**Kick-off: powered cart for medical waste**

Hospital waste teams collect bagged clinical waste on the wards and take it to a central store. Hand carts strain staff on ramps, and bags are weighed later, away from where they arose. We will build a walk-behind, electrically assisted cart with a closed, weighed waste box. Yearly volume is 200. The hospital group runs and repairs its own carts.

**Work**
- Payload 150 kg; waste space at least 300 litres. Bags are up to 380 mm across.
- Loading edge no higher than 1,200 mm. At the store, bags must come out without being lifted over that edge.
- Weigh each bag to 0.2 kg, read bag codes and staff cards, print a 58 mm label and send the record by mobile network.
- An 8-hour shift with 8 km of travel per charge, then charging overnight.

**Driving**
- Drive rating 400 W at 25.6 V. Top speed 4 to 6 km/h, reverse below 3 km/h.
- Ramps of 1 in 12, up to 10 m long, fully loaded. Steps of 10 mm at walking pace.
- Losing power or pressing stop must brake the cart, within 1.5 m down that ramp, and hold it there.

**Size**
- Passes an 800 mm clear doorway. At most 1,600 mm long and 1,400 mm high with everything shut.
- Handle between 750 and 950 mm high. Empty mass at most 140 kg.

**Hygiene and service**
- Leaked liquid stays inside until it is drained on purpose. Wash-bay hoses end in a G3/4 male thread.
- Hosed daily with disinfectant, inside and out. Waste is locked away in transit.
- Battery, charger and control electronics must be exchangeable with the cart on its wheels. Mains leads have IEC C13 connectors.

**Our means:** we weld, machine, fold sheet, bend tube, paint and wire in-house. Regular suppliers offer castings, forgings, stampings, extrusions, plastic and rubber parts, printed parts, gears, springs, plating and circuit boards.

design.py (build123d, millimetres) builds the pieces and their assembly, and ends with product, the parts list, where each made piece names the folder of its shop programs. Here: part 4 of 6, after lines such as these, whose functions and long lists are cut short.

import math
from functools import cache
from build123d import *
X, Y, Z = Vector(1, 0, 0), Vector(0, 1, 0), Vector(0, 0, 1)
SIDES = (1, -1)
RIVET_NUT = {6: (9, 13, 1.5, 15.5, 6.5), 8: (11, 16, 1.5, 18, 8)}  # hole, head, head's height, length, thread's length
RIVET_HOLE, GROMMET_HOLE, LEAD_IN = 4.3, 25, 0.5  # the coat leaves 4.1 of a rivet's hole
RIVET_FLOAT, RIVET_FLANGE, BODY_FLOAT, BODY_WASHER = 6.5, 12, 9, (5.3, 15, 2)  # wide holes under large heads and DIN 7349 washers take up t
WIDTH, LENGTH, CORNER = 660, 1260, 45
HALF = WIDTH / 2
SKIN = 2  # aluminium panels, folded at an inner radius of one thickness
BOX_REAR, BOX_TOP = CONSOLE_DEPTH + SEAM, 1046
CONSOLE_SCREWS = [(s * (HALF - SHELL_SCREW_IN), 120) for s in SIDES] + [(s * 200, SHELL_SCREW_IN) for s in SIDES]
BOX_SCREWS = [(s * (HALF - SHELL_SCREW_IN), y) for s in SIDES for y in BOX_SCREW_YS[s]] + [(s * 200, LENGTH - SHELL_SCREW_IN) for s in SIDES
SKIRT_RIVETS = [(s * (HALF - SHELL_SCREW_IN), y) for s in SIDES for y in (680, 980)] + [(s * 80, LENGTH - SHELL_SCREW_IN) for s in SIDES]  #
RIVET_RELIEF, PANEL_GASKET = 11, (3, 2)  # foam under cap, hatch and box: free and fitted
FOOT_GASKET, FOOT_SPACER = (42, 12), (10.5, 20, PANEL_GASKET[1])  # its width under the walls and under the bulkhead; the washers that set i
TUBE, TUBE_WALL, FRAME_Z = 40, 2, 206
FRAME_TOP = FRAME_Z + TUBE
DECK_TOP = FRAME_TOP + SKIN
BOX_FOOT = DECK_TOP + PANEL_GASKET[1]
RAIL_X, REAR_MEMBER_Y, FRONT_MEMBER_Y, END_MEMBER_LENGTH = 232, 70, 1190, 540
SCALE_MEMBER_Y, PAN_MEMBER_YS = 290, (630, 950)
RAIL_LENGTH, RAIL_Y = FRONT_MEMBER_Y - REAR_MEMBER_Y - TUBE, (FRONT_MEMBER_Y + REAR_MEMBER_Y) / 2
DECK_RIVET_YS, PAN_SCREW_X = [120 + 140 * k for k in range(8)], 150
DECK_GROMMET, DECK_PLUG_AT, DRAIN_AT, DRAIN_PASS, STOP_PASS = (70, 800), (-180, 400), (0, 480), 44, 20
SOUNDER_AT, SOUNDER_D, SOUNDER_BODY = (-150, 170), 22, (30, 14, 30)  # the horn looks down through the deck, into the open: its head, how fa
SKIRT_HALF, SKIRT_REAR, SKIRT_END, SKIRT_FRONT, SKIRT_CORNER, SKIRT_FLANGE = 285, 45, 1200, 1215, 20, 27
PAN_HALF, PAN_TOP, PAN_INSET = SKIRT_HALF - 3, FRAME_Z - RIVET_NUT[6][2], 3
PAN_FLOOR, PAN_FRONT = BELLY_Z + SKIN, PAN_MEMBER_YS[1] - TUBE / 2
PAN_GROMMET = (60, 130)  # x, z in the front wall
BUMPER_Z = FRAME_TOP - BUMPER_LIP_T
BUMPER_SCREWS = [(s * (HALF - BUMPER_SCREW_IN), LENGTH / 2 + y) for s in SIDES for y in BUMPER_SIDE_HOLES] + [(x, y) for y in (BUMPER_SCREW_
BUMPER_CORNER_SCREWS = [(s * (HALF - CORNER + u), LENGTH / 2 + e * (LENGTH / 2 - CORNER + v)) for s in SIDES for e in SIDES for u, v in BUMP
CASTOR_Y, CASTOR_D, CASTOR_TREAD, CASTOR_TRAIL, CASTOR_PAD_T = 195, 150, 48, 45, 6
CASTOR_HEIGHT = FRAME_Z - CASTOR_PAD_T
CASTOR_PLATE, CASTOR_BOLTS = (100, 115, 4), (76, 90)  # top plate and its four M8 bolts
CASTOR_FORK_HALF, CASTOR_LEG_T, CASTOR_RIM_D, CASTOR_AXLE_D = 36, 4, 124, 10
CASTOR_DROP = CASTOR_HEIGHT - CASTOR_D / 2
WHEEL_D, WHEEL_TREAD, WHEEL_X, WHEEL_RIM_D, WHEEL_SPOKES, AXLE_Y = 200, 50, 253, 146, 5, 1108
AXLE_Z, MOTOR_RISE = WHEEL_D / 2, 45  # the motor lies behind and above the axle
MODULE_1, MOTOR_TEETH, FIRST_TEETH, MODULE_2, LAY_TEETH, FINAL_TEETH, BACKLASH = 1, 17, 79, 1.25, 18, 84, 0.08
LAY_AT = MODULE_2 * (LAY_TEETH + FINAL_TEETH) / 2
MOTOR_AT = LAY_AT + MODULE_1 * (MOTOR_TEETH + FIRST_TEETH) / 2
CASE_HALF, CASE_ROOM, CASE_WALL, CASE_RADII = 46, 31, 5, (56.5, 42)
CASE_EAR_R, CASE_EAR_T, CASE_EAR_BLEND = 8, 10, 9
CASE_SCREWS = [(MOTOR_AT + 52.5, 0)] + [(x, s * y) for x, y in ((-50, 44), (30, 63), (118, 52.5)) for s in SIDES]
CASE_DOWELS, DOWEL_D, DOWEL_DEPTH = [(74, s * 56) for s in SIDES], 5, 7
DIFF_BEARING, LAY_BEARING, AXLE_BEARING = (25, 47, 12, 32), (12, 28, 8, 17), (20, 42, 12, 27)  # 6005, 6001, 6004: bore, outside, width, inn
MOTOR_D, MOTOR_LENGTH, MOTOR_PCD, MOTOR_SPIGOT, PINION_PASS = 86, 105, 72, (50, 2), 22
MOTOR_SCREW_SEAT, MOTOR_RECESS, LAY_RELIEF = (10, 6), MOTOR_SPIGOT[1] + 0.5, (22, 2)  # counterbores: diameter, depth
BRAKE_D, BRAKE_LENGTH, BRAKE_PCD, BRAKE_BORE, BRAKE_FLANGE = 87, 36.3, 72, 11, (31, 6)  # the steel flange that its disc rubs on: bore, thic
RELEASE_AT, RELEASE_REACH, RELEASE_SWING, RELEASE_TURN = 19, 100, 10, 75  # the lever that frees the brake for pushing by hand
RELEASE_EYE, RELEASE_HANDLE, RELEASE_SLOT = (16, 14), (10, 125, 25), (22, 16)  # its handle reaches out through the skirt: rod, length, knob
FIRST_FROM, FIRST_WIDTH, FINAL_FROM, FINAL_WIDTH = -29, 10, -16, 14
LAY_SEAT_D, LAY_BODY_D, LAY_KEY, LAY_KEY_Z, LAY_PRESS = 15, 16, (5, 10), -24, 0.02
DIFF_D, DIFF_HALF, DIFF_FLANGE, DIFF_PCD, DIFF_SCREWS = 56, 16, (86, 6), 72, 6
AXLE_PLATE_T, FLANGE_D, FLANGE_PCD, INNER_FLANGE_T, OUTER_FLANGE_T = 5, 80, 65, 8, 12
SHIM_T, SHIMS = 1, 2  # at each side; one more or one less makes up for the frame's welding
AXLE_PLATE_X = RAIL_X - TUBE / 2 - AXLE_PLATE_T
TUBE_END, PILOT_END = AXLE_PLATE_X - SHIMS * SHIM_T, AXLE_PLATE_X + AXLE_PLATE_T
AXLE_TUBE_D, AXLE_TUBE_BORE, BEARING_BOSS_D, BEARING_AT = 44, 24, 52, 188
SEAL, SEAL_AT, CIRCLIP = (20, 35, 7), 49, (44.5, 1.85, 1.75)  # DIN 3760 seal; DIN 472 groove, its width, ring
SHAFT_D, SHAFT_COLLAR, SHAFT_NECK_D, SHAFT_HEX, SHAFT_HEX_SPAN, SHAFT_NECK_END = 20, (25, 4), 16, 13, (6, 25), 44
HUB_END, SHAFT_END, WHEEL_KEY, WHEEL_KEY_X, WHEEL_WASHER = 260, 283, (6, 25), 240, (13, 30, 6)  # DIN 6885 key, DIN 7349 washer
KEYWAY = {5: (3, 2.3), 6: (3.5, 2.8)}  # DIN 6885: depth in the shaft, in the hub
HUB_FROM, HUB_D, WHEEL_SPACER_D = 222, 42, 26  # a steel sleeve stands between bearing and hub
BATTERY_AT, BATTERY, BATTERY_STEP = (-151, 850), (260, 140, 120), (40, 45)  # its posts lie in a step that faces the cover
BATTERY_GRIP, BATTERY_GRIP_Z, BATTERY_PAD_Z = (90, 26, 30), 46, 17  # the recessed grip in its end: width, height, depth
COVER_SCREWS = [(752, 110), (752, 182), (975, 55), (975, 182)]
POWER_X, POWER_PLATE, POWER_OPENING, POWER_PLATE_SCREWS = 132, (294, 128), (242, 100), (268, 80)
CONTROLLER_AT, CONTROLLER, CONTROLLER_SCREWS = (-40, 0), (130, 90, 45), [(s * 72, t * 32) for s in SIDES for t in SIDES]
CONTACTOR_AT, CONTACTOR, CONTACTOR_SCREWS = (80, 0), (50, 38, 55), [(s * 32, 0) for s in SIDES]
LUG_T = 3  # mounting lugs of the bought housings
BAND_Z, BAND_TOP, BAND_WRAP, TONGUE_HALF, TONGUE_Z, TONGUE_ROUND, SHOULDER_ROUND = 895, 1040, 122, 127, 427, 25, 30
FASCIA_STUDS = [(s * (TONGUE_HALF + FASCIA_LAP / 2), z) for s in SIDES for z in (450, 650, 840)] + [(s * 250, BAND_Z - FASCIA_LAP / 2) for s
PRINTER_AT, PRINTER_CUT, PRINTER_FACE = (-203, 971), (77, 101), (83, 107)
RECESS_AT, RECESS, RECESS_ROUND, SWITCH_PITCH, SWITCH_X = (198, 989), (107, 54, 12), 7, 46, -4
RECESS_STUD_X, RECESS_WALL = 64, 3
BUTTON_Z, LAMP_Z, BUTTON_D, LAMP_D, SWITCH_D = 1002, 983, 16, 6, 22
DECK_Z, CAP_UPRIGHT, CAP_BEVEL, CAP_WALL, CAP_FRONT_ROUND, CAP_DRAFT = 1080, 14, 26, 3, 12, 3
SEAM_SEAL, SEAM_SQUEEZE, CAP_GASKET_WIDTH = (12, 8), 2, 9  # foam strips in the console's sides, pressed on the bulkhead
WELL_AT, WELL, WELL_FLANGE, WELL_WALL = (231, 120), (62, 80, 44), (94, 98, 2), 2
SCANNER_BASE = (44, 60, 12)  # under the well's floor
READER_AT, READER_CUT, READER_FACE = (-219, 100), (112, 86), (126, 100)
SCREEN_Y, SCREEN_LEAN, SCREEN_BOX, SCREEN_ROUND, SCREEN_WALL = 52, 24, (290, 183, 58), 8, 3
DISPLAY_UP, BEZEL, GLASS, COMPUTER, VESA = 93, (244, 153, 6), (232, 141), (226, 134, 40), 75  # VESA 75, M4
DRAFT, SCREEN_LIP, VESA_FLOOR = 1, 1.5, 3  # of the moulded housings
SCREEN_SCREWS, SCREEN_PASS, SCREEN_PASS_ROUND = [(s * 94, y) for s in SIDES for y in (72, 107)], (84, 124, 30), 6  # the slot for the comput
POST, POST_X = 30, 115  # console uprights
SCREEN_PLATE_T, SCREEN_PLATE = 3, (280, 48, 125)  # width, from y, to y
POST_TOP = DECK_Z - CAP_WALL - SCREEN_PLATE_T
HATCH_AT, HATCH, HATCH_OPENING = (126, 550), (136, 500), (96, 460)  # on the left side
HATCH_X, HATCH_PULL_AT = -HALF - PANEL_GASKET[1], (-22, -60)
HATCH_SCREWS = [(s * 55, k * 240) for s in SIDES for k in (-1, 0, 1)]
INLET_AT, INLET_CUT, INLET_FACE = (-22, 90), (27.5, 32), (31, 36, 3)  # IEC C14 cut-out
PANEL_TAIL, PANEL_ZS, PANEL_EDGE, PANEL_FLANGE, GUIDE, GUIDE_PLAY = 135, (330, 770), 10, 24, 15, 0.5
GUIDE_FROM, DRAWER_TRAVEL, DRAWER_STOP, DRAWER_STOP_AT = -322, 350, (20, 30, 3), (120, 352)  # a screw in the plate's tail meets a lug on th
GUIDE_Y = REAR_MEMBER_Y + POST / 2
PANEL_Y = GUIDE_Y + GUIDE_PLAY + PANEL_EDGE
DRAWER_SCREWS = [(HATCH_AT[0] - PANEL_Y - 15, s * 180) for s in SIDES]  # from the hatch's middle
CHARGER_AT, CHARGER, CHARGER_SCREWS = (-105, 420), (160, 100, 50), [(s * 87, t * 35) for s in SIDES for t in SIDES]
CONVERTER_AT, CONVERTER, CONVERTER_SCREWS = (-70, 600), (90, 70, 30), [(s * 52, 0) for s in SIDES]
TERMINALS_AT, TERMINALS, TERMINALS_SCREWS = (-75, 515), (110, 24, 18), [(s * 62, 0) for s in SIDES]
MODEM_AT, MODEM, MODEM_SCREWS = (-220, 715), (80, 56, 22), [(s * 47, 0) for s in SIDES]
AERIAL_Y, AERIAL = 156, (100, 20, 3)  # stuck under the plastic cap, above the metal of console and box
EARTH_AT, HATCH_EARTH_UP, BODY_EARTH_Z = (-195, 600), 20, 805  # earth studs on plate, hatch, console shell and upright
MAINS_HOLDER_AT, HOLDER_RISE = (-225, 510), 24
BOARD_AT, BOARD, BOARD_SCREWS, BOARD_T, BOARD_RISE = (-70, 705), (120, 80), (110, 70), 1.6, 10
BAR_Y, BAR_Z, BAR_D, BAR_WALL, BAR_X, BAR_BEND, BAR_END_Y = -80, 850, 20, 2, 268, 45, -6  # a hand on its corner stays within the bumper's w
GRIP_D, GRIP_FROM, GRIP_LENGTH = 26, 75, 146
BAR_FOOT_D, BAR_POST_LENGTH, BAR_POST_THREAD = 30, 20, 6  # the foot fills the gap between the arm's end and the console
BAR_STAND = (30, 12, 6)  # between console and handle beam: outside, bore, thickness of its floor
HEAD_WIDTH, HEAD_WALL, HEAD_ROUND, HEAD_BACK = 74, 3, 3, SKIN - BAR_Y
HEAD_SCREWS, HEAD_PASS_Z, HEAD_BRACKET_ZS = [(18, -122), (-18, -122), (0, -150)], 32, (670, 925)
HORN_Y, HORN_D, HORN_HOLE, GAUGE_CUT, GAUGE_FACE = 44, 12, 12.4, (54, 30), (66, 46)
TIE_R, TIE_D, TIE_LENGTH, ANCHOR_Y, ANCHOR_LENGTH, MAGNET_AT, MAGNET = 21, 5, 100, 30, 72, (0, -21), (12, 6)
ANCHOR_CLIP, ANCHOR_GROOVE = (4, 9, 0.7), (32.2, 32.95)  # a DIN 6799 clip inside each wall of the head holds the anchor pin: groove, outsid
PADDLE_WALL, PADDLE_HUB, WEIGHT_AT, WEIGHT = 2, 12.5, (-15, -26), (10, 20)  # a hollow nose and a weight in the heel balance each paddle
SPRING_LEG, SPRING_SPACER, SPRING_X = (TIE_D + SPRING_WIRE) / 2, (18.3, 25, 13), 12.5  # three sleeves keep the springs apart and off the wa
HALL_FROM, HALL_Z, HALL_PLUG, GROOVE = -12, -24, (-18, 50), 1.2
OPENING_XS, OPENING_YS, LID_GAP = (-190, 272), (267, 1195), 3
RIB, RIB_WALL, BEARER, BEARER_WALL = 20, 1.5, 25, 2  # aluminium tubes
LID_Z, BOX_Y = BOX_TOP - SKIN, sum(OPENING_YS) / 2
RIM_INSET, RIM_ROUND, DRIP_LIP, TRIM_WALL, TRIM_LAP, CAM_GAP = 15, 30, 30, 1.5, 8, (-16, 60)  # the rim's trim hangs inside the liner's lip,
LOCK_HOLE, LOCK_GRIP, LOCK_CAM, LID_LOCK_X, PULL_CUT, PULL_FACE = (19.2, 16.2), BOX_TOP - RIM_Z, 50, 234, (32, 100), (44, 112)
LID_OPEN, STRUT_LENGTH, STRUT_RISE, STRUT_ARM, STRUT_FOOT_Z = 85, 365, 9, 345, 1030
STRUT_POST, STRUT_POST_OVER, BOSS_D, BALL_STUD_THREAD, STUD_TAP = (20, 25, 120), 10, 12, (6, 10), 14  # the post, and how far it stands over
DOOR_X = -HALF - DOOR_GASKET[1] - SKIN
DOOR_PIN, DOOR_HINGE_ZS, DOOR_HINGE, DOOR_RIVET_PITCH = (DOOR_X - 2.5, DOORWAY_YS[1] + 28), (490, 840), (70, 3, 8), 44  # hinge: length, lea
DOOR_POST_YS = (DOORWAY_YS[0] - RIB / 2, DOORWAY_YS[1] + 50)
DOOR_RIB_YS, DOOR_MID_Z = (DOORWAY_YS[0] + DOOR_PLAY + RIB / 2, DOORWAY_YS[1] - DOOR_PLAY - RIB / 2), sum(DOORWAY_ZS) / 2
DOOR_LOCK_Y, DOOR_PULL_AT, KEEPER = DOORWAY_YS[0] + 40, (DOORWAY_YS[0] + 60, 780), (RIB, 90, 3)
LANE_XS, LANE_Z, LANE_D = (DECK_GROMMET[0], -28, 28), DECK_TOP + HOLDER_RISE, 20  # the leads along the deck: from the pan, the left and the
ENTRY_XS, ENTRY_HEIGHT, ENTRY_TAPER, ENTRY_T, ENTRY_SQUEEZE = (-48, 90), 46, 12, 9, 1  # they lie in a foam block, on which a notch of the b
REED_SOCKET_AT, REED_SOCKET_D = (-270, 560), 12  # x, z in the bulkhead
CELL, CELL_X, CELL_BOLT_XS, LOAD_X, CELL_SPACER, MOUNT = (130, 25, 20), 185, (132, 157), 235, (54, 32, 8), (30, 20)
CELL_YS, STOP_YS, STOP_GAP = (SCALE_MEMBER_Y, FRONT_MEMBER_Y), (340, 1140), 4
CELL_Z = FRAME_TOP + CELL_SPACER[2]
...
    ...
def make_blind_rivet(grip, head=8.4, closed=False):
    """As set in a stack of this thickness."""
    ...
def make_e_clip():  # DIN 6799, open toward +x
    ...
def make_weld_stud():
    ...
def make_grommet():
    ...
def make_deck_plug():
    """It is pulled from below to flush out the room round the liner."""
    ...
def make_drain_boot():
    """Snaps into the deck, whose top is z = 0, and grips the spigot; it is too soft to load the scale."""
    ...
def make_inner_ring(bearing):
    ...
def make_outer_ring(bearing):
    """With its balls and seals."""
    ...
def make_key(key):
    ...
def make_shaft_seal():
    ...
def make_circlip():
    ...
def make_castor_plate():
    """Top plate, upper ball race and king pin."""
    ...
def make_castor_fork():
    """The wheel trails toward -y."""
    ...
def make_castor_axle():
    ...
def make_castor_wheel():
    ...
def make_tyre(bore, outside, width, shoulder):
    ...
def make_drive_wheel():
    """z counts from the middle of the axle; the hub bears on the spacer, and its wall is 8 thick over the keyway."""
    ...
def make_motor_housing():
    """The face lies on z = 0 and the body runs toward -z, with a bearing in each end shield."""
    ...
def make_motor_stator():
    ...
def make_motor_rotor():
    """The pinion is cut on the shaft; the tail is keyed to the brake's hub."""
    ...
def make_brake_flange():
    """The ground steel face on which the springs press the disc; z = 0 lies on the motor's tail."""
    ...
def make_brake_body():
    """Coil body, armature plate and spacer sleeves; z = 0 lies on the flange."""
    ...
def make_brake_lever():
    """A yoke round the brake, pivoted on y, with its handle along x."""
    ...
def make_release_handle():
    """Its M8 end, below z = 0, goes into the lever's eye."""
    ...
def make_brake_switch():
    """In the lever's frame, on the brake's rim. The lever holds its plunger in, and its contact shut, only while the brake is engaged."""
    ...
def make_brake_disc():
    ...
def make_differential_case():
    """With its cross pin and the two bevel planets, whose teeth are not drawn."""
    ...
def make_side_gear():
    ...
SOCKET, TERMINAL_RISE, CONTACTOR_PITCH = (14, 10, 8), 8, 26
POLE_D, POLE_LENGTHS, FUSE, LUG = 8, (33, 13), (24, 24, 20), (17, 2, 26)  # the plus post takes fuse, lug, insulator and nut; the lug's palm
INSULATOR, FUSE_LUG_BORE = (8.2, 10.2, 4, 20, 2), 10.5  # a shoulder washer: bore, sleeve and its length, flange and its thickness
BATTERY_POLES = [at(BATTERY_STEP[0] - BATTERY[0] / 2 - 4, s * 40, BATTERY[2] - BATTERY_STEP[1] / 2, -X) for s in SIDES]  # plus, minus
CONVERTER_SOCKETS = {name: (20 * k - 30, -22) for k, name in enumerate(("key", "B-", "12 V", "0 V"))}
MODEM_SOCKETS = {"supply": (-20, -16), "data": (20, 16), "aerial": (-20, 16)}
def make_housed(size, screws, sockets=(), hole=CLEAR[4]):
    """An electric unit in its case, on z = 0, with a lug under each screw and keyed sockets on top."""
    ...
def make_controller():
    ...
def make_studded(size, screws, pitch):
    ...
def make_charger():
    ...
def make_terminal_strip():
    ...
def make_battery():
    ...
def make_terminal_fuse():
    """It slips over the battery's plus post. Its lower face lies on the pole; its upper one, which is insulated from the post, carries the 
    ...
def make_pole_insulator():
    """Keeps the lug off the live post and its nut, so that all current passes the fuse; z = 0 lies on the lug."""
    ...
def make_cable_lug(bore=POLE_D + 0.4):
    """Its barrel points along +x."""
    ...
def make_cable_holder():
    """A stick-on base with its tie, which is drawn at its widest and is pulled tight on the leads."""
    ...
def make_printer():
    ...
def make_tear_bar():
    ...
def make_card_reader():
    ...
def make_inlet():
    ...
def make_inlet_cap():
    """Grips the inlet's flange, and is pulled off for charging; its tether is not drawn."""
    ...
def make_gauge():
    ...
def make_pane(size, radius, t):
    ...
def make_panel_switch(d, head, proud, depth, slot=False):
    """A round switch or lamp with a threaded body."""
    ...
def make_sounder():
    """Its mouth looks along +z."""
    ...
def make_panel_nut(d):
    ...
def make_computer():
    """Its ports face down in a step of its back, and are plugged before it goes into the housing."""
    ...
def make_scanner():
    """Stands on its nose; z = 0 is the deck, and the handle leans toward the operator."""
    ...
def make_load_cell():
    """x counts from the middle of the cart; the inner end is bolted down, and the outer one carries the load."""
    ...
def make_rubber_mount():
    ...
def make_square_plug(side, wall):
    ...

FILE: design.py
def make_door_hinge_moving():
    length, t, knuckle = DOOR_HINGE
    skin, rivets = DOOR_X - DOOR_PIN[0], DOOR_RIB_YS[1] - DOOR_PIN[1]
    with BuildPart() as leaf:
        block((skin - t, skin), (rivets - 10, -knuckle / 2 - 1), (-length / 2, length / 2))
        block((skin - t, skin), (-knuckle, 0), (0.1 - length / 4, length / 4 - 0.1))
        disc(knuckle - 0.4, 0.1 - length / 4, length / 4 - 0.1)
        disc(4.06, -length / 2, length / 2, Mode.SUBTRACT)
        holes([(skin, rivets, s * DOOR_RIVET_PITCH / 2) for s in SIDES], RIVET_HOLE, t, -X)
    return leaf.part


def make_gate_hinge_fixed():
    """The pin runs along z through the origin."""
    (length, width, knuckle), wall = GATE_HINGE, WALL_X - GATE_PIN[0]
    with BuildPart() as leaf:
        block((wall - TRIM_WALL + 0.1, wall), (-2, width), (-length / 2, length / 2))
        for s in SIDES:
            disc(knuckle, s * length / 4, s * length / 2)
            block((0, wall), (-2, knuckle / 2), (s * length / 4, s * length / 2))
        disc(3, -length / 2, length / 2)
    return leaf.part


def make_gate_hinge_moving():
    (length, width, knuckle), skin = GATE_HINGE, GATE_X - LINER_T - GATE_PIN[0]
    with BuildPart() as leaf:
        block((skin - 1.5, skin), (-width - 5, -5), (-length / 2, length / 2))
        block((skin - 1.5, skin), (-5, 0), (0.1 - length / 4, length / 4 - 0.1))
        disc(knuckle - 0.2, 0.1 - length / 4, length / 4 - 0.1)
        disc(3.06, -length / 2, length / 2, Mode.SUBTRACT)
    return leaf.part


def make_bolt_case():
    """Lies on the gate at z = 0, whose edge is x = 0; the bolt shoots toward -x."""
    d, length = GATE_BOLT
    with BuildPart() as case:
        block((4, length + 8), (-12, 12), (0, 1.2))
        block((4, length + 8), (-4.5, 4.5), (0, BOLT_RISE + 4.5))
        holes([(0, 0, BOLT_RISE)], d + 0.1, length + 4, X)
        block((BOLT_KNOB - 2, BOLT_KNOB + GATE_BOLT_THROW + 2), (-2.1, 2.1), (BOLT_RISE, 2 * BOLT_RISE), Mode.SUBTRACT)
    return case.part


def make_gate_bolt():
    with BuildPart() as bolt:
        rods([(-BOLT_REACH, 0, BOLT_RISE)], *GATE_BOLT, X)
        rods([(BOLT_KNOB, 0, BOLT_RISE)], 4, 6)
        rods([(BOLT_KNOB, 0, BOLT_RISE + 6)], 14, 6)
    return bolt.part


def make_bolt_keeper():
    """In the case's frame; it stands on the liner's wall, and its foot reaches the post."""
    wall = -TRIM_WALL - LINER_T
    with BuildPart() as keeper:
        block((-GATE_POST_GAP, -3), (-14, 14), (wall, wall + 3))
        block((-BOLT_REACH, -3), (-5.5, 5.5), (wall, BOLT_RISE + 5))
        holes([(-BOLT_REACH, 0, BOLT_RISE)], BOLT_PASS, BOLT_REACH, X)
    return keeper.part


def make_lock_barrel():
    with BuildPart() as barrel:
        disc(LOCK_HOLE[0] - 0.2, 0.5 - LOCK_GRIP, 0)
        block((-12, 12), (0.1 - LOCK_HOLE[1] / 2, LOCK_HOLE[1] / 2 - 0.1), (-LOCK_GRIP, 0), Mode.INTERSECT)
        turned([(0, 0), (23, 0), (23, 1), (20, 2.5), (0, 2.5)])
        disc(13.1, -LOCK_GRIP, 3, Mode.SUBTRACT)
        disc(15.1, 1, 3, Mode.SUBTRACT)
    return barrel.part


def make_lock_plug():
    with BuildPart() as plug:
        disc(13, -LOCK_GRIP, 1.1)
        disc(15, 1.1, 2.5)
        block((-3.5, 3.5), (-1, 1), (-14, 2.5), Mode.SUBTRACT)
    return plug.part


def make_lock_cam():
    t, width, ramp = 4.5, 22, (10, 3.5)
    with BuildPart() as cam:
        with BuildSketch(Plane.XY.offset(-LOCK_GRIP - t)):
            with Locations((LOCK_CAM / 2 - width / 4, 0)):
                SlotOverall(LOCK_CAM + width / 2, width)
        extrude(amount=t)
        top = cam.faces().sort_by(Axis.Z)[-1]
        chamfer(top.edges(), *ramp, reference=top)  # it draws the seal tight, and is higher than the seal's squeeze
        disc(15, -LOCK_GRIP - t, -LOCK_GRIP)
        hexagon(8, -LOCK_GRIP - t - 3, -LOCK_GRIP - t)
    return cam.part


@cache
def make_ball_stud():
    with BuildPart() as stud:
        hexagon(8, 0, 3)
        disc(4.4, 3, STRUT_RISE)
        disc(BALL_STUD_THREAD[0], -BALL_STUD_THREAD[1], 0)
        with Locations((0, 0, STRUT_RISE)):
            Sphere(4)
    return stud.part


def ball_socket(way):
    with BuildPart() as socket:
        disc(13, -2.4, 5.6)
        rods([(way * 5, 0, 0)], 8, 11, X * way)
        Sphere(4.05, mode=Mode.SUBTRACT)
    return socket.part


STRUT_TUBE_END = 196  # from the tube's ball


def make_strut_tube():
    """Its ball lies at the origin, and it runs along +x."""
    with BuildPart() as tube:
        rods([(16, 0, 0)], 15, STRUT_TUBE_END - 16, X)
        holes([(20, 0, 0)], 12.1, STRUT_TUBE_END - 30, X)
        holes([(20, 0, 0)], 6.1, STRUT_TUBE_END, X)
        add(ball_socket(1))
    return tube.part


def make_strut_rod():
    """Its ball lies at the origin, and it runs along -x to the piston."""
    reach = STRUT_LENGTH - STRUT_TUBE_END + 10
    with BuildPart() as rod:
        rods([(-16, 0, 0)], 6, reach - 16, -X)
        rods([(-reach, 0, 0)], 12, 8, -X)
        add(ball_socket(-1))
    return rod.part


UNION_SHOULDER = -17 - UNION_NECK[1]  # along the valve, from its ball
UNION_FACE = UNION_SHOULDER - UNION_COLLAR


def make_valve_body():
    """The pipe runs along z, and the stem points to +x. The outlet is tapped; the inlet ends in the flat collar of a union."""
    with BuildPart() as body:
        disc(40, -17, 17)
        hexagon(32, 17, VALVE_HALF)
        disc(UNION_NECK[0], UNION_SHOULDER, -17)
        disc(UNION_SEAL[1], UNION_FACE, UNION_SHOULDER)
        rods([(0, 0, 0)], 16, 34, X)
        disc(VALVE_THREAD[0], VALVE_HALF - VALVE_THREAD[2], VALVE_HALF, Mode.SUBTRACT)
        disc(DRAIN_BORE, 0, VALVE_HALF, Mode.SUBTRACT)
        disc(UNION_SEAL[0], UNION_FACE, 0, Mode.SUBTRACT)
        rods([(0, 0, 0)], 8.1, 34, X, Mode.SUBTRACT)
        with Locations((0, 0, 0)):
            Sphere(16.05, mode=Mode.SUBTRACT)
    return body.part


def make_union_nut():
    """It turns freely on the valve's neck, and its lip, above z = 0, draws the collar onto the seal; so the valve goes on without turning."""
    length, lip = UNION_NUT
    with BuildPart() as nut:
        hexagon(TAIL_HEX[0], lip - length, lip)
        disc(VALVE_THREAD[0], lip - length, 0, Mode.SUBTRACT)
        disc(UNION_NECK[0] + 0.4, 0, lip, Mode.SUBTRACT)
    return nut.part


def make_valve_lever():
    """Ball, stem and lever, drawn shut."""
    with BuildPart() as lever:
        Sphere(16)
        holes([(0, -17, 0)], DRAIN_BORE, 34, Y)
        rods([(11, 0, 0)], 8, 26, X)
        pad(at(34.1, -37, 0, X), (96, 18), 8, 3)
    return lever.part


PIPE_GRIP = VALVE_THREAD[2] - 2  # of a male thread in the valve


def make_hose_tail():
    """Its hexagon bears on the bracket at z = 0. Its long thread takes the back nut and the valve's union, and ends in the flat seat of the seal."""
    with BuildPart() as tail:
        disc(VALVE_THREAD[0], 0, TAIL_THREAD)
        hexagon(TAIL_HEX[0], -TAIL_HEX[1], 0)
        disc(DRAIN_D, -TAIL_HEX[1] - HOSE_GRIP - 2, -TAIL_HEX[1])
        disc(DRAIN_BORE, -2 * VALVE_HALF, VALVE_HALF, Mode.SUBTRACT)
    return tail.part


def make_tail_nut():
    with BuildPart() as nut:
        hexagon(TAIL_HEX[0], 0, TAIL_NUT_T)
        disc(VALVE_THREAD[0], 0, TAIL_NUT_T, Mode.SUBTRACT)
    return nut.part


def make_drain_plug():
    """It is taken out to screw on a hose."""
    with BuildPart() as plug:
        disc(VALVE_THREAD[0], -PIPE_GRIP, 0)
        hexagon(TAIL_HEX[0], 0, 6)
    return plug.part


HOSE_LEGS = (DRAIN_TOP - DRAIN_LENGTH + HOSE_GRIP - VALVE_Z, DRAIN_AT[0] - VALVE_BRACKET_X - TAIL_HEX[1] - 2)  # up to the spigot, and along -x to the tail


def make_drain_hose():
    """An elbow that is too soft to load the scale."""
    with BuildPart() as hose:
        with BuildLine(Plane.XZ) as path:
            FilletPolyline((0, HOSE_LEGS[0]), (0, 0), (-HOSE_LEGS[1], 0), radius=HOSE_BEND)
        with BuildSketch(Plane.XY.offset(HOSE_LEGS[0])):
            Circle(HOSE_D / 2)
            Circle(DRAIN_D / 2, mode=Mode.SUBTRACT)
        sweep(path=path.line)
    return hose.part


def make_hose_clip():
    with BuildPart() as clip:
        disc(HOSE_D + 1.4, -4.5, 4.5)
        rods([(HOSE_D / 2 + 4.5, -9, 0)], 8.5, 22, Y)
        disc(HOSE_D, -4.5, 4.5, Mode.SUBTRACT)
    return clip.part


# ---------------------------------------------------------------- places

FRAME_MID = FRAME_Z + TUBE / 2
AXLE = at(0, AXLE_Y, AXLE_Z, X, Vector(0, -math.cos(math.radians(MOTOR_RISE)), math.sin(math.radians(MOTOR_RISE))))  # the transaxle's own frame
AXLE_SIDES = [AXLE, AXLE * Rot(180, 0, 0)]  # right, left: z points outward
TUBE_SIDES = [at(0, AXLE_Y, AXLE_Z, X * s, Y * s) for s in SIDES]  # the same, with y up
DIFF = AXLE * Rot(0, 0, 180 / FINAL_TEETH)
LAY = AXLE * Pos(LAY_AT, 0, 0)
MOTOR = AXLE * Pos(MOTOR_AT, 0, -CASE_HALF)
MOTOR_TAIL = MOTOR * Pos(0, 0, -MOTOR_LENGTH) * Rot(0, 180, 0)
BRAKE = MOTOR_TAIL * Pos(0, 0, BRAKE_FLANGE[1])
RELEASE = BRAKE * at(z=RELEASE_AT, right=X.rotate(Axis.Z, RELEASE_TURN))
CASTORS = [at(s * RAIL_X, CASTOR_Y, CASTOR_HEIGHT) for s in SIDES]
CASTOR_AXLES = [c * at(0, -CASTOR_TRAIL, -CASTOR_DROP, X) for c in CASTORS]
BAR = at(0, BAR_Y, BAR_Z)
SCREEN = at(0, SCREEN_Y, DECK_Z) * SCREEN_FACE
DISPLAY = SCREEN * Pos(0, DISPLAY_UP, 0)
PRINTER = at(PRINTER_AT[0], SKIN, PRINTER_AT[1], -Y)
RECESS_PLACE = at(RECESS_AT[0], 2 * SKIN, RECESS_AT[1], -Y)
SWITCHES = [RECESS_PLACE * Pos(SWITCH_X + s * SWITCH_PITCH / 2, 0, SKIN - RECESS[2]) for s in (-1, 1)]
HATCH_PLACE = at(HATCH_X, *HATCH_AT, -X, -Y)
HALL_PLACE = BAR * at(z=HALL_Z)
HORN = BAR * HORN_PLACE
LOCKS = [at(LID_LOCK_X, BOX_Y, BOX_TOP), at(DOOR_X, DOOR_LOCK_Y, DOOR_MID_Z, -X, -Y)]
TAIL = at(VALVE_BRACKET_X, DRAIN_AT[1], VALVE_Z, -X, -Z)
VALVE = TAIL * Pos(0, 0, TAIL_THREAD + UNION_SEAL[3] - UNION_FACE)
HOSE = at(*DRAIN_AT, VALVE_Z)
BOLTS = [at(GATE_X - LINER_T, GATE_YS[0], z, -X, Y) for z in GATE_BOLT_ZS]
SOUNDER = at(*SOUNDER_AT, FRAME_TOP, -Z)
AERIAL_PLACE = at(0, AERIAL_Y, DECK_Z - CAP_WALL, -Z)
REED_SOCKET = at(REED_SOCKET_AT[0], BOX_REAR, REED_SOCKET_AT[1], -Y)
SCANNER_BASE_PLACE = at(*WELL_AT, DECK_Z - WELL[2] - WELL_WALL, -Z)
ENDS = (-1, 1)  # rear, front
STRUT_WAY = (STRUT_FOOT - STRUT_HEAD).normalized()
LID_REED, DOOR_REED = (OPENING_XS[1] + RIB + 4, 300), (DOOR_POST_YS[0], 860)
BATTERY_PLACE = at(*BATTERY_AT, PAN_FLOOR)
POLES = [BATTERY_PLACE * pole for pole in BATTERY_POLES]
LUGS = [pole * at(z=z, right=-Y) for pole, z in zip(POLES, (FUSE[2], 0))]
DECK_HOLDERS = [(x, y) for x, ys in zip(LANE_XS, ((420, 690), (400, 1030), (400, 1030))) for y in ys]  # between the scale's rungs and cradles
FLIP = Rot(180, 0, 0)


def on_panel(x, z, out=0.0):
    """On the equipment plate's front face."""
    return at(x, PANEL_Y + SKIN + out, z, Y, -X)


EARTHS = [on_panel(*EARTH_AT), HATCH_PLACE * at(INLET_AT[0], HATCH_EARTH_UP, 0, -Z), at(SKIN - HALF, HATCH_AT[0], BODY_EARTH_Z, X), at(-POST_X, GUIDE_Y, BODY_EARTH_Z, Y)]


def on_head(end, out=0.0):
    """The ball of a gas spring on the lid, or a place along its stud, which points at the end wall."""
    return at(STRUT_HEAD.X, BOX_Y + end * STRUT_Y, STRUT_HEAD.Z, Y * end, STRUT_WAY) * Pos(0, 0, out)


def on_foot(end, out=0.0):
    """The same on the post, whose stud points the other way."""
    return at(STRUT_FOOT.X, BOX_Y + end * STRUT_Y, STRUT_FOOT.Z, Y * -end, STRUT_WAY) * Pos(0, 0, out)


def along_y(x, y, z):
    """For a tube that lies along the cart, its +y face up."""
    return at(x, y, z, -Y, X)


def along_x(x, y, z):
    """For a tube that lies across the cart, its +y face up."""
    return at(x, y, z, X, Y)


def copies(piece, places):
    return [place * piece for place in places]


if __name__ == "__main__":
    cells = [at(0, y, 0, Z, X * s) for s in SIDES for y in CELL_YS]
    castor_bolts = [c * Pos(x, y, 0) for c in CASTORS for x, y in grid(CASTOR_BOLTS)]
    cell_bolts = [(s * x, y) for s in SIDES for y in CELL_YS for x in CELL_BOLT_XS]
    stops = [(s * RAIL_X, y) for s in SIDES for y in STOP_YS]
    flange_screws = on_circle(FLANGE_PCD, 4)
    recess_studs = shifted(RECESS_AT, [(s * RECESS_STUD_X, 0) for s in SIDES])
    board_screws = shifted(BOARD_AT, grid(BOARD_SCREWS))
    arms = [BAR, BAR * Rot(0, 180, 0)]
    cradles = [at(0, y, SUMP.Z, Y, -X) for y in CRADLE_YS]
    all_bumper_screws = BUMPER_SCREWS + BUMPER_CORNER_SCREWS
    stop_lug_x = DRAWER_STOP_AT[0] - DRAWER_TRAVEL - 4.25 - DRAWER_STOP[0] / 2

    assembly = Compound(children=[
        *copies(make_rail(), [along_y(s * RAIL_X, RAIL_Y, FRAME_MID) for s in SIDES]),  # Rail
        along_x(0, REAR_MEMBER_Y, FRAME_MID) * make_rear_member(),  # Rear member-1
        along_x(0, FRONT_MEMBER_Y, FRAME_MID) * make_front_member(),  # Front member-1
        along_x(0, SCALE_MEMBER_Y, FRAME_MID) * make_scale_member(),  # Scale member-1
        *copies(make_crush_sleeve(), [at(x, y, FRAME_Z) for x, y in cell_bolts]),  # Crush sleeve
        *copies(make_pan_member(), [along_x(0, y, FRAME_MID) for y in PAN_MEMBER_YS]),  # Pan member
        *copies(make_check_pin(), [at(0, y, FRAME_Z) for y in CELL_YS]),  # Check pin
        along_x(VALVE_BRACKET_X - VALVE_BRACKET[1], DRAIN_AT[1], VALVE_Z) * make_valve_bracket(),  # Valve bracket-1
        *copies(make_castor_pad(), CASTORS),  # Castor pad
        *copies(make_axle_plate(), [along_x(x, AXLE_Y, AXLE_Z) for x in (AXLE_PLATE_X, -PILOT_END)]),  # Axle plate
        *copies(make_upright(), [at(s * POST_X, REAR_MEMBER_Y, (FRAME_TOP + POST_TOP) / 2) for s in SIDES]),  # Upright
        along_x(0, REAR_MEMBER_Y + POST, BAR_Z) * make_handle_beam(),  # Handle beam-1
        *copies(make_plate_guide(), [at((GUIDE_FROM + PANEL_TAIL) / 2, GUIDE_Y + GUIDE / 2, z, X, Y * s) for s, z in zip(SIDES, (PANEL_ZS[0] - SKIN, PANEL_ZS[1] + SKIN + 3 * GUIDE_PLAY))]),  # Plate guide
        at(stop_lug_x, GUIDE_Y + GUIDE, PANEL_ZS[0] + DRAWER_STOP[1] / 2, Y) * make_drawer_stop(),  # Drawer stop-1
        *copies(make_bar_stand(), [at(s * BAR_X, SKIN, BAR_Z, Y) for s in SIDES]),  # Bar stand
        at() * make_head_bracket(),  # Head bracket-1
        at(z=POST_TOP) * make_screen_plate(),  # Screen plate-1
        at(z=FRAME_TOP) * make_deck(),  # Deck-1
        *copies(make_blind_rivet(SKIN + TUBE_WALL, RIVET_FLANGE, True), [at(s * RAIL_X, y, DECK_TOP) for s in SIDES for y in DECK_RIVET_YS]),  # Deck rivet
        *copies(make_pin_seal(), [at(0, y, DECK_TOP) for y in CELL_YS]),  # Pin seal
        at(*DRAIN_AT, DECK_TOP) * make_drain_boot(),  # Drain boot-1
        at(*DECK_PLUG_AT, DECK_TOP) * make_deck_plug(),  # Deck plug-1
        at(z=DECK_TOP) * make_foot_gasket(),  # Foot gasket-1
        *copies(make_ring(*FOOT_SPACER), [at(x, y, DECK_TOP) for x, y in BOX_SCREWS]),  # Foot spacer
        SOUNDER * make_sounder(),  # Sounder-1
        SOUNDER * at(z=-SKIN, up=-Z) * make_panel_nut(SOUNDER_D),  # Sounder nut-1
        at() * make_skirt(),  # Skirt-1
        at() * make_front_skirt(),  # Front skirt-1
        *copies(make_blind_rivet(2 * SKIN, RIVET_FLANGE, True), [at(x, y, FRAME_TOP - SKIN, -Z) for x, y in SKIRT_RIVETS]),  # Skirt rivet
        *copies(make_clinch_nut(5), [at(x, y, DECK_TOP + SKIN) for x, y in CONSOLE_SCREWS]),  # Console foot nut
        *copies(make_clinch_nut(5), [at(x, y, BOX_FOOT + SKIN) for x, y in BOX_SCREWS]),  # Box foot nut
        *copies(make_ring(*BODY_WASHER), [at(x, y, FRAME_TOP - SKIN, -Z) for x, y in CONSOLE_SCREWS + BOX_SCREWS]),  # Body washer
        *copies(make_button_screw(5, 16), [at(x, y, FRAME_TOP - SKIN - BODY_WASHER[2], -Z) for x, y in CONSOLE_SCREWS + BOX_SCREWS]),  # Body screw
        *copies(make_side_bumper(), [at(s * HALF, LENGTH / 2, BUMPER_Z, Z, X * s) for s in SIDES]),  # Side bumper
        *copies(make_end_bumper(), [at(0, LENGTH / 2 * (1 + e), BUMPER_Z, Z, Y * e) for e in ENDS]),  # End bumper
        *copies(make_bumper_corner(), [at(s * (HALF - CORNER), LENGTH / 2 + e * (LENGTH / 2 - CORNER), BUMPER_Z, Z, X * s if s == e else Y * e) for s in SIDES for e in ENDS]),  # Bumper corner
        *copies(make_ring(4.3, 9, 0.8), [at(x, y, BUMPER_Z, -Z) for x, y in all_bumper_screws]),  # Bumper washer
        *copies(make_tapping_screw(3.5, 9.5), [at(x, y, BUMPER_Z - 0.8, -Z) for x, y in all_bumper_screws]),  # Bumper screw

        *copies(make_castor_plate(), CASTORS),  # Castor plate
        *copies(make_castor_fork(), CASTORS),  # Castor fork
        *copies(make_castor_axle(), CASTOR_AXLES),  # Castor axle
        *copies(make_castor_wheel(), CASTOR_AXLES),  # Castor wheel
        *copies(make_tyre(CASTOR_RIM_D, CASTOR_D, CASTOR_TREAD, 7), CASTOR_AXLES),  # Castor tyre
        *copies(make_hex_bolt(8, 20), [p * at(z=-CASTOR_PLATE[2], up=-Z) for p in castor_bolts]),  # Castor bolt
        *copies(make_nut(8, 8, 17.9), [p * at(z=CASTOR_PAD_T) for p in castor_bolts]),  # Castor nut

        AXLE_SIDES[1] * make_gear_case(),  # Gear case-1
        AXLE * make_gear_case_cover(),  # Gear case cover-1
        *copies(make_pin(DOWEL_D, 2 * DOWEL_DEPTH), [AXLE * at(x, y, -DOWEL_DEPTH) for x, y in CASE_DOWELS]),  # Case dowel
        *copies(make_cap_screw(5, 20), [AXLE * at(x, y, CASE_EAR_T) for x, y in CASE_SCREWS]),  # Case screw
        MOTOR * make_motor_housing(),  # Motor housing-1
        MOTOR * make_motor_stator(),  # Motor stator-1
        MOTOR * make_motor_rotor(),  # Motor rotor-1
        *copies(make_cap_screw(5, 16), [MOTOR * at(x, y, CASE_HALF - CASE_ROOM - MOTOR_SCREW_SEAT[1]) for x, y in on_circle(MOTOR_PCD, 4)]),  # Motor screw
        MOTOR_TAIL * make_brake_flange(),  # Brake flange-1
        BRAKE * make_brake_body(),  # Brake body-1
        BRAKE * Rot(0, 0, 180) * make_brake_disc(),  # Brake disc-1
        RELEASE * make_brake_lever(),  # Brake lever-1
        RELEASE * make_brake_switch(),  # Brake switch-1
        RELEASE * at(RELEASE_REACH, 0, RELEASE_EYE[1] / 2) * make_release_handle(),  # Release handle-1

        *copies(make_cap_screw(4, 50), [BRAKE * at(x, y, BRAKE_LENGTH) for x, y in on_circle(BRAKE_PCD, 3, 90)]),  # Brake screw
        LAY * make_layshaft(),  # Layshaft-1
        LAY * at(LAY_SEAT_D / 2 - KEYWAY[LAY_KEY[0]][0], 0, LAY_KEY_Z, X, Z) * make_key(LAY_KEY),  # Layshaft key-1
        LAY * at(z=FIRST_FROM) * make_first_gear(),  # First gear-1
        LAY * at(z=-CASE_ROOM) * make_ring(LAY_SEAT_D + 0.1, 21, FIRST_FROM + CASE_ROOM),  # Gear spacer-1
        *copies(make_inner_ring(LAY_BEARING), [side * at(LAY_AT, 0, CASE_ROOM) for side in AXLE_SIDES]),  # Layshaft bearing inner
        *copies(make_outer_ring(LAY_BEARING), [side * at(LAY_AT, 0, CASE_ROOM) for side in AXLE_SIDES]),  # Layshaft bearing outer
        DIFF * make_differential_case(),  # Differential case-1
        *copies(make_side_gear(), AXLE_SIDES),  # Side gear
        DIFF * at(z=FINAL_FROM) * make_final_gear(),  # Final gear-1
        *copies(make_cap_screw(6, 16), [DIFF * at(x, y, FINAL_FROM + FINAL_WIDTH + DIFF_FLANGE[1]) for x, y in on_circle(DIFF_PCD, DIFF_SCREWS, 0)]),  # Final gear screw
        *copies(make_inner_ring(DIFF_BEARING), [side * at(z=CASE_ROOM) for side in AXLE_SIDES]),  # Differential bearing inner
        *copies(make_outer_ring(DIFF_BEARING), [side * at(z=CASE_ROOM) for side in AXLE_SIDES]),  # Differential bearing outer
        *copies(make_axle_tube(), TUBE_SIDES),  # Axle tube
        *copies(make_hex_bolt(6, 20), [side * at(x, y, CASE_HALF + INNER_FLANGE_T) for side in AXLE_SIDES for x, y in flange_screws]),  # Axle tube bolt
        *copies(make_shaft_seal(), [side * at(z=SEAL_AT + SEAL[2], up=-Z) for side in AXLE_SIDES]),  # Shaft seal
        *copies(make_half_shaft(), AXLE_SIDES),  # Half shaft
        *copies(make_inner_ring(AXLE_BEARING), [side * at(z=BEARING_AT) for side in AXLE_SIDES]),  # Axle bearing inner
        *copies(make_outer_ring(AXLE_BEARING), [side * at(z=BEARING_AT) for side in AXLE_SIDES]),  # Axle bearing outer
        *copies(make_circlip(), [side * at(z=CIRCLIP_AT) for side in AXLE_SIDES]),  # Axle circlip
        *copies(make_axle_shim(), [side * at(z=TUBE_END + k * SHIM_T) for side in TUBE_SIDES for k in range(SHIMS)]),  # Axle shim
        *copies(make_cap_screw(6, 20), [side * at(x, y, PILOT_END) for side in TUBE_SIDES for x, y in AXLE_SCREWS]),  # Axle screw
        *copies(make_key(WHEEL_KEY), [side * at(SHAFT_D / 2 - KEYWAY[WHEEL_KEY[0]][0], 0, WHEEL_KEY_X, X, Z) for side in AXLE_SIDES]),  # Wheel key
        *copies(make_drive_wheel(), AXLE_SIDES),  # Drive wheel
        *copies(make_ring(SHAFT_D + 0.1, WHEEL_SPACER_D, HUB_FROM - CIRCLIP_AT), [side * at(z=CIRCLIP_AT) for side in AXLE_SIDES]),  # Wheel spacer
        *copies(make_tyre(WHEEL_RIM_D, WHEEL_D, WHEEL_TREAD, 14), [side * at(z=WHEEL_X) for side in AXLE_SIDES]),  # Drive tyre
        *copies(make_ring(*WHEEL_WASHER), [side * at(z=HUB_END) for side in AXLE_SIDES]),  # Wheel washer
        *copies(make_nut(12, 10.8, collar=3.6), [side * at(z=HUB_END + WHEEL_WASHER[2]) for side in AXLE_SIDES]),  # Wheel nut

        at() * make_belly_pan(),  # Belly pan-1
        *copies(make_splash_plate(), [at(x, y, PAN_TOP, -Y) for x in (SPLASH_XS[0], -SPLASH_XS[1]) for y in PAN_MEMBER_YS]),  # Splash plate
        *copies(make_rivet_nut(6), [at(x, y, FRAME_Z, -Z) for x, y in PAN_SCREWS]),  # Pan rivet nut
        *copies(make_button_screw(6, 20), [at(x, y, PAN_TOP - SKIN, -Z) for x, y in PAN_SCREWS]),  # Pan screw
        BATTERY_PLACE * make_battery_tunnel(),  # Battery tunnel-1
        BATTERY_PLACE * make_battery(),  # Battery-1
        POLES[0] * make_terminal_fuse(),  # Main fuse-1
        LUGS[0] * make_cable_lug(FUSE_LUG_BORE),  # Fuse lug-1
        LUGS[0] * at(z=LUG[1]) * make_pole_insulator(),  # Pole insulator-1
        LUGS[0] * at(z=LUG[1] + INSULATOR[4]) * make_nut(POLE_D, 8, 17.9),  # Fuse nut-1
        LUGS[1] * make_cable_lug(),  # Cable lug-1
        LUGS[1] * at(z=LUG[1]) * make_nut(POLE_D, 8, 17.9),  # Pole nut-1
        along_x(-SKIRT_HALF - SKIN, 0, 0) * make_battery_cover(),  # Battery cover-1
        along_x(-SKIRT_HALF, BATTERY_AT[1], PAN_FLOOR + BATTERY_PAD_Z) * make_battery_pad(),  # Battery pad-1
        *copies(make_clinch_nut(5), [along_x(SKIN - SKIRT_HALF, y, z) for y, z in COVER_SCREWS]),  # Cover nut
        *copies(make_button_screw(5, 8), [at(-SKIRT_HALF - SKIN, y, z, -X) for y, z in COVER_SCREWS]),  # Cover screw
        POWER * at(z=-SKIN) * make_power_plate(),  # Power plate-1
        *copies(make_clinch_nut(5), [POWER * at(u, v, SKIN) for u, v in grid(POWER_PLATE_SCREWS)]),  # Plate nut
        *copies(make_button_screw(5, 8), [POWER * at(u, v, -SKIN, -Z) for u, v in grid(POWER_PLATE_SCREWS)]),  # Plate screw
        POWER * at(*CONTROLLER_AT) * make_controller(),  # Motor controller-1
        POWER * at(*CONTACTOR_AT) * make_studded(CONTACTOR, CONTACTOR_SCREWS, CONTACTOR_PITCH),  # Contactor-1
        *copies(make_weld_stud(), [POWER * at(u, v) for u, v in POWER_STUDS]),  # Power stud
        *copies(make_nut(5, 5, 11.8), [POWER * at(u, v, LUG_T) for u, v in POWER_STUDS]),  # Power nut
        *copies(make_grommet(), [at(PAN_GROMMET[0], PAN_FRONT, PAN_GROMMET[1], -Y), at(*DECK_GROMMET, DECK_TOP), at(0, SKIN, BAR_Z + HEAD_PASS_Z, -Y)]),  # Grommet
        at(0, BOX_REAR + (SKIN + ENTRY_T) / 2, 0, -Y) * make_cable_entry(),  # Cable entry-1
        *copies(make_cable_holder(), [at(x, y, DECK_TOP) for x, y in DECK_HOLDERS] + [on_panel(*MAINS_HOLDER_AT)]),  # Cable holder

        at() * make_equipment_plate(),  # Equipment plate-1
        on_panel(*CHARGER_AT) * make_charger(),  # Charger-1
        on_panel(*CONVERTER_AT) * make_housed(CONVERTER, tuple(CONVERTER_SCREWS), tuple(CONVERTER_SOCKETS.values())),  # Converter-1
        on_panel(*TERMINALS_AT) * make_terminal_strip(),  # Terminal strip-1
        on_panel(*MODEM_AT) * make_housed(MODEM, tuple(MODEM_SCREWS), tuple(MODEM_SOCKETS.values())),  # Modem-1
        *copies(make_clinch_nut(4), [on_panel(x, z, -SKIN) * FLIP for x, z in EQUIPMENT_SCREWS]),  # Equipment nut
        *copies(make_button_screw(4, 8), [on_panel(x, z, LUG_T) for x, z in EQUIPMENT_SCREWS]),  # Equipment screw
        *copies(make_ring(3, 4.2, BOARD_RISE), [on_panel(x, z, -SKIN) for x, z in board_screws]),  # Board standoff
        on_panel(*BOARD_AT, BOARD_RISE - SKIN) * make_control_board(),  # Control board-1
        *copies(make_button_screw(3, 6), [on_panel(x, z, BOARD_RISE - SKIN + BOARD_T) for x, z in board_screws]),  # Board screw
        on_panel(*DRAWER_STOP_AT, -SKIN) * FLIP * make_clinch_nut(5),  # Drawer stop nut-1
        on_panel(*DRAWER_STOP_AT) * make_cap_screw(5, 8),  # Drawer stop screw-1

        at() * make_console_shell(),  # Console shell-1
        at() * make_fascia(),  # Fascia-1
        *copies(make_weld_stud(), [at(x, SKIN, z, Y) for x, z in FASCIA_STUDS]),  # Shell stud
        *copies(make_nut(5, 5, 11.8), [at(x, 2 * SKIN, z, Y) for x, z in FASCIA_STUDS]),  # Fascia nut
        PRINTER * make_printer(),  # Printer-1
        PRINTER * make_tear_bar(),  # Tear bar-1
        RECESS_PLACE * make_switch_recess(),  # Switch recess-1
        *copies(make_weld_stud(), [at(x, 2 * SKIN, z, Y) for x, z in recess_studs]),  # Fascia stud
        *copies(make_nut(5, 5, 11.8), [at(x, 2 * SKIN + RECESS_WALL, z, Y) for x, z in recess_studs]),  # Recess nut
        SWITCHES[0] * make_panel_switch(SWITCH_D, 26, 8, 36, True),  # Key switch-1
        SWITCHES[1] * make_panel_switch(SWITCH_D, 26, 8, 36),  # Stop switch-1
        *copies(make_panel_nut(SWITCH_D), [p * at(z=-RECESS_WALL, up=-Z) for p in SWITCHES]),  # Switch nut
        at(0, SKIN, BUTTON_Z, -Y) * make_panel_switch(BUTTON_D, 18, 4, 26),  # Start button-1
        at(0, 2 * SKIN, BUTTON_Z, Y) * make_panel_nut(BUTTON_D),  # Button nut-1
        at(0, SKIN, LAMP_Z, -Y) * make_panel_switch(LAMP_D, 8, 1.5, 16),  # Status lamp-1
        at(0, 2 * SKIN, LAMP_Z, Y) * make_panel_nut(LAMP_D),  # Lamp nut-1
        HATCH_PLACE * make_hatch(),  # Hatch-1
        HATCH_PLACE * at(*INLET_AT, SKIN) * make_inlet(),  # Charging inlet-1
        HATCH_PLACE * at(*INLET_AT, SKIN) * make_inlet_cap(),  # Inlet cap-1
        HATCH_PLACE * at(z=-PANEL_GASKET[1]) * make_hatch_gasket(),  # Hatch gasket-1
        *copies(make_clinch_nut(4), [HATCH_PLACE * at(u, v, -SKIN - gap, -Z) for screws, gap in ((HATCH_SCREWS, PANEL_GASKET[1]), (DRAWER_SCREWS, 0)) for u, v in screws]),  # Hatch nut
        *copies(make_button_screw(4, 10), [HATCH_PLACE * at(u, v, SKIN) for u, v in HATCH_SCREWS + DRAWER_SCREWS]),  # Hatch screw
        *copies(make_weld_stud(), EARTHS[:-1]),  # Earth stud
        EARTHS[-1] * make_weld_stud(),  # Frame stud-1
        *copies(make_ring(5.3, 10, 1), [p * at(z=1) for p in EARTHS]),  # Earth washer
        *copies(make_nut(5, 5, 11.8), [p * at(z=2) for p in EARTHS]),  # Earth nut
        at(z=BAND_TOP) * make_console_cap(),  # Console cap-1
        at(z=BAND_TOP - PANEL_GASKET[0]) * make_cap_gasket(),  # Cap gasket-1
        *copies(make_seam_seal(), [at(s * (HALF - SKIN - SEAM_SEAL[0] / 2), BOX_REAR + SEAM_SQUEEZE, sum(SEAM_SEAL_ZS) / 2, -Y) for s in SIDES]),  # Seam seal
        at(*WELL_AT, DECK_Z) * make_scanner_well(),  # Scanner well-1
        at(*WELL_AT, DECK_Z) * make_scanner(),  # Scanner-1
        SCANNER_BASE_PLACE * make_pane(SCANNER_BASE[:2], 16, SCANNER_BASE[2]),  # Scanner base-1
        at(*READER_AT, DECK_Z) * make_card_reader(),  # Card reader-1
        AERIAL_PLACE * make_pane(AERIAL[:2], 3, AERIAL[2]),  # Aerial-1
        SCREEN * make_screen_housing(),  # Screen housing-1
        SCREEN * at(z=-SKIN) * make_screen_bezel(),  # Screen bezel-1
        DISPLAY * make_computer(),  # Panel computer-1
        DISPLAY * at(z=BEZEL[2] - 1) * make_pane(GLASS, 3, 1),  # Touchscreen-1
        *copies(make_cap_screw(4, 10), [DISPLAY * at(u, v, -COMPUTER[2] - VESA_FLOOR, -Z) for u, v in grid((VESA, VESA))]),  # Computer screw
        *copies(make_clinch_nut(5), [at(x, y, POST_TOP, -Z) for x, y in SCREEN_SCREWS]),  # Screen nut
        at(z=DECK_Z + SCREEN_WALL) * make_screen_clamp(),  # Screen clamp-1
        *copies(make_button_screw(5, 16), [at(x, y, DECK_Z + SCREEN_WALL + SCREEN_PLATE_T) for x, y in SCREEN_SCREWS]),  # Screen screw

        BAR * make_throttle_head(),  # Throttle head-1
        *copies(make_insert(5, 8), [at(x, SKIN, BAR_Z + z, Y) for x, z in HEAD_SCREWS]),  # Head insert
        *copies(make_ring(5.3, 10, 1), [at(x, 3 * SKIN, BAR_Z + z, Y) for x, z in HEAD_SCREWS]),  # Head washer
        *copies(make_cap_screw(5, 12), [at(x, 3 * SKIN + 1, BAR_Z + z, Y) for x, z in HEAD_SCREWS]),  # Head screw
        BAR * GAUGE_PLACE * make_gauge(),  # Battery gauge-1
        BAR * GAUGE_PLACE * at(z=0.5) * make_pane((GAUGE_FACE[0] - 5, GAUGE_FACE[1] - 5), 2, 1),  # Gauge glass-1
        HORN * make_panel_switch(HORN_D, 14, 4, 16),  # Horn button-1
        HORN * at(z=-HEAD_WALL, up=-Z) * make_panel_nut(HORN_D),  # Horn nut-1
        HALL_PLACE * make_throttle_board(),  # Throttle board-1
        BAR * at(0, ANCHOR_Y, 0, X) * make_anchor_pin(),  # Anchor pin-1
        *copies(make_e_clip(), [BAR * at(s * ANCHOR_GROOVE[0], ANCHOR_Y, 0, X * s, -Y) for s in SIDES]),  # Anchor clip
        BAR * at(up=X) * make_bar_spindle(),  # Bar spindle-1
        BAR * at(HEAD_WIDTH / 2) * make_right_paddle(),  # Right paddle-1
        BAR * at(-HEAD_WIDTH / 2) * make_left_paddle(),  # Left paddle-1
        BAR * at(-TIE_LENGTH / 2, TIE_R, 0, X) * make_pin(TIE_D, TIE_LENGTH),  # Tie pin-1
        BAR * at(HEAD_WIDTH / 2, *MAGNET_AT, X) * make_pin(*MAGNET),  # Throttle magnet-1
        *copies(make_pin(*WEIGHT), [BAR * at(s * HEAD_WIDTH / 2, *WEIGHT_AT, X * s) for s in SIDES]),  # Paddle weight
        *copies(make_centring_spring(), [BAR * at(s * SPRING_X) for s in SIDES]),  # Centring spring
        *copies(make_ring(*SPRING_SPACER), [BAR * at(2 * k * SPRING_X - SPRING_SPACER[2] / 2, up=X) for k in (-1, 0, 1)]),  # Spring spacer
        *copies(make_bar_arm(), arms),  # Bar arm
        *copies(make_bar_post(), [at(s * BAR_X, 0, BAR_Z, -Y) for s in SIDES]),  # Bar post
        *copies(make_cap_screw(BAR_POST_THREAD, 20), [at(s * BAR_X, SKIN + BAR_STAND[2], BAR_Z, Y) for s in SIDES]),  # Bar screw
        *copies(make_grip(), [arm * at(GRIP_FROM, up=X) for arm in arms]),  # Grip

        *copies(make_cell_spacer(), [c * at(z=FRAME_TOP) for c in cells]),  # Cell spacer
        *copies(make_load_cell(), [c * at(z=CELL_Z) for c in cells]),  # Load cell
        *copies(make_cap_screw(6, 80), [at(x, y, CELL_Z + CELL[2]) for x, y in cell_bolts]),  # Cell screw
        *copies(make_nut(6, 6, 14.2), [at(x, y, FRAME_Z, -Z) for x, y in cell_bolts]),  # Cell nut
        *copies(make_rubber_mount(), [at(x, y, CELL_Z + CELL[2]) for x, y in LOAD_POINTS]),  # Rubber mount
        *copies(make_rivet_nut(8), [at(x, y, FRAME_TOP) for x, y in stops]),  # Stop rivet nut
        *copies(make_nut(8, 6.8), [at(x, y, FRAME_TOP + RIVET_NUT[8][2]) for x, y in stops]),  # Stop lock nut
        *copies(make_hex_bolt(8, 60), [at(x, y, SCALE_Z - STOP_GAP - 5.3) for x, y in stops]),  # Overload stop
        *copies(make_scale_rail(), [along_y(s * LOAD_X, SCALE_Y, SCALE_Z + SCALE_TUBE / 2) for s in SIDES]),  # Scale rail
        *copies(make_square_plug(SCALE_TUBE, SCALE_WALL), [at(s * LOAD_X, y + e * SCALE_OVERHANG, SCALE_Z + SCALE_TUBE / 2, Y * e) for s in SIDES for e, y in zip(ENDS, CELL_YS)]),  # Scale plug
        *copies(make_scale_sleeve(), [at(x, y, SCALE_Z) for x, y in LOAD_POINTS]),  # Scale sleeve
        *copies(make_scale_rung(), [along_x(0, y, SCALE_Z + RUNG / 2) for y in RUNG_YS]),  # Scale rung
        cradles[0] * make_rear_cradle(),  # Rear cradle-1
        cradles[1] * make_middle_cradle(),  # Middle cradle-1
        cradles[2] * make_front_cradle(),  # Front cradle-1
        *copies(make_check_eye(), [at(0, y, CHECK_EYE[2], Z, X * -e) for e, y in zip(ENDS, CELL_YS)]),  # Check eye
        at(*SUMP) * make_liner_floor(),  # Liner floor-1
        at(*SUMP) * make_floor_gore(),  # Floor gore-1
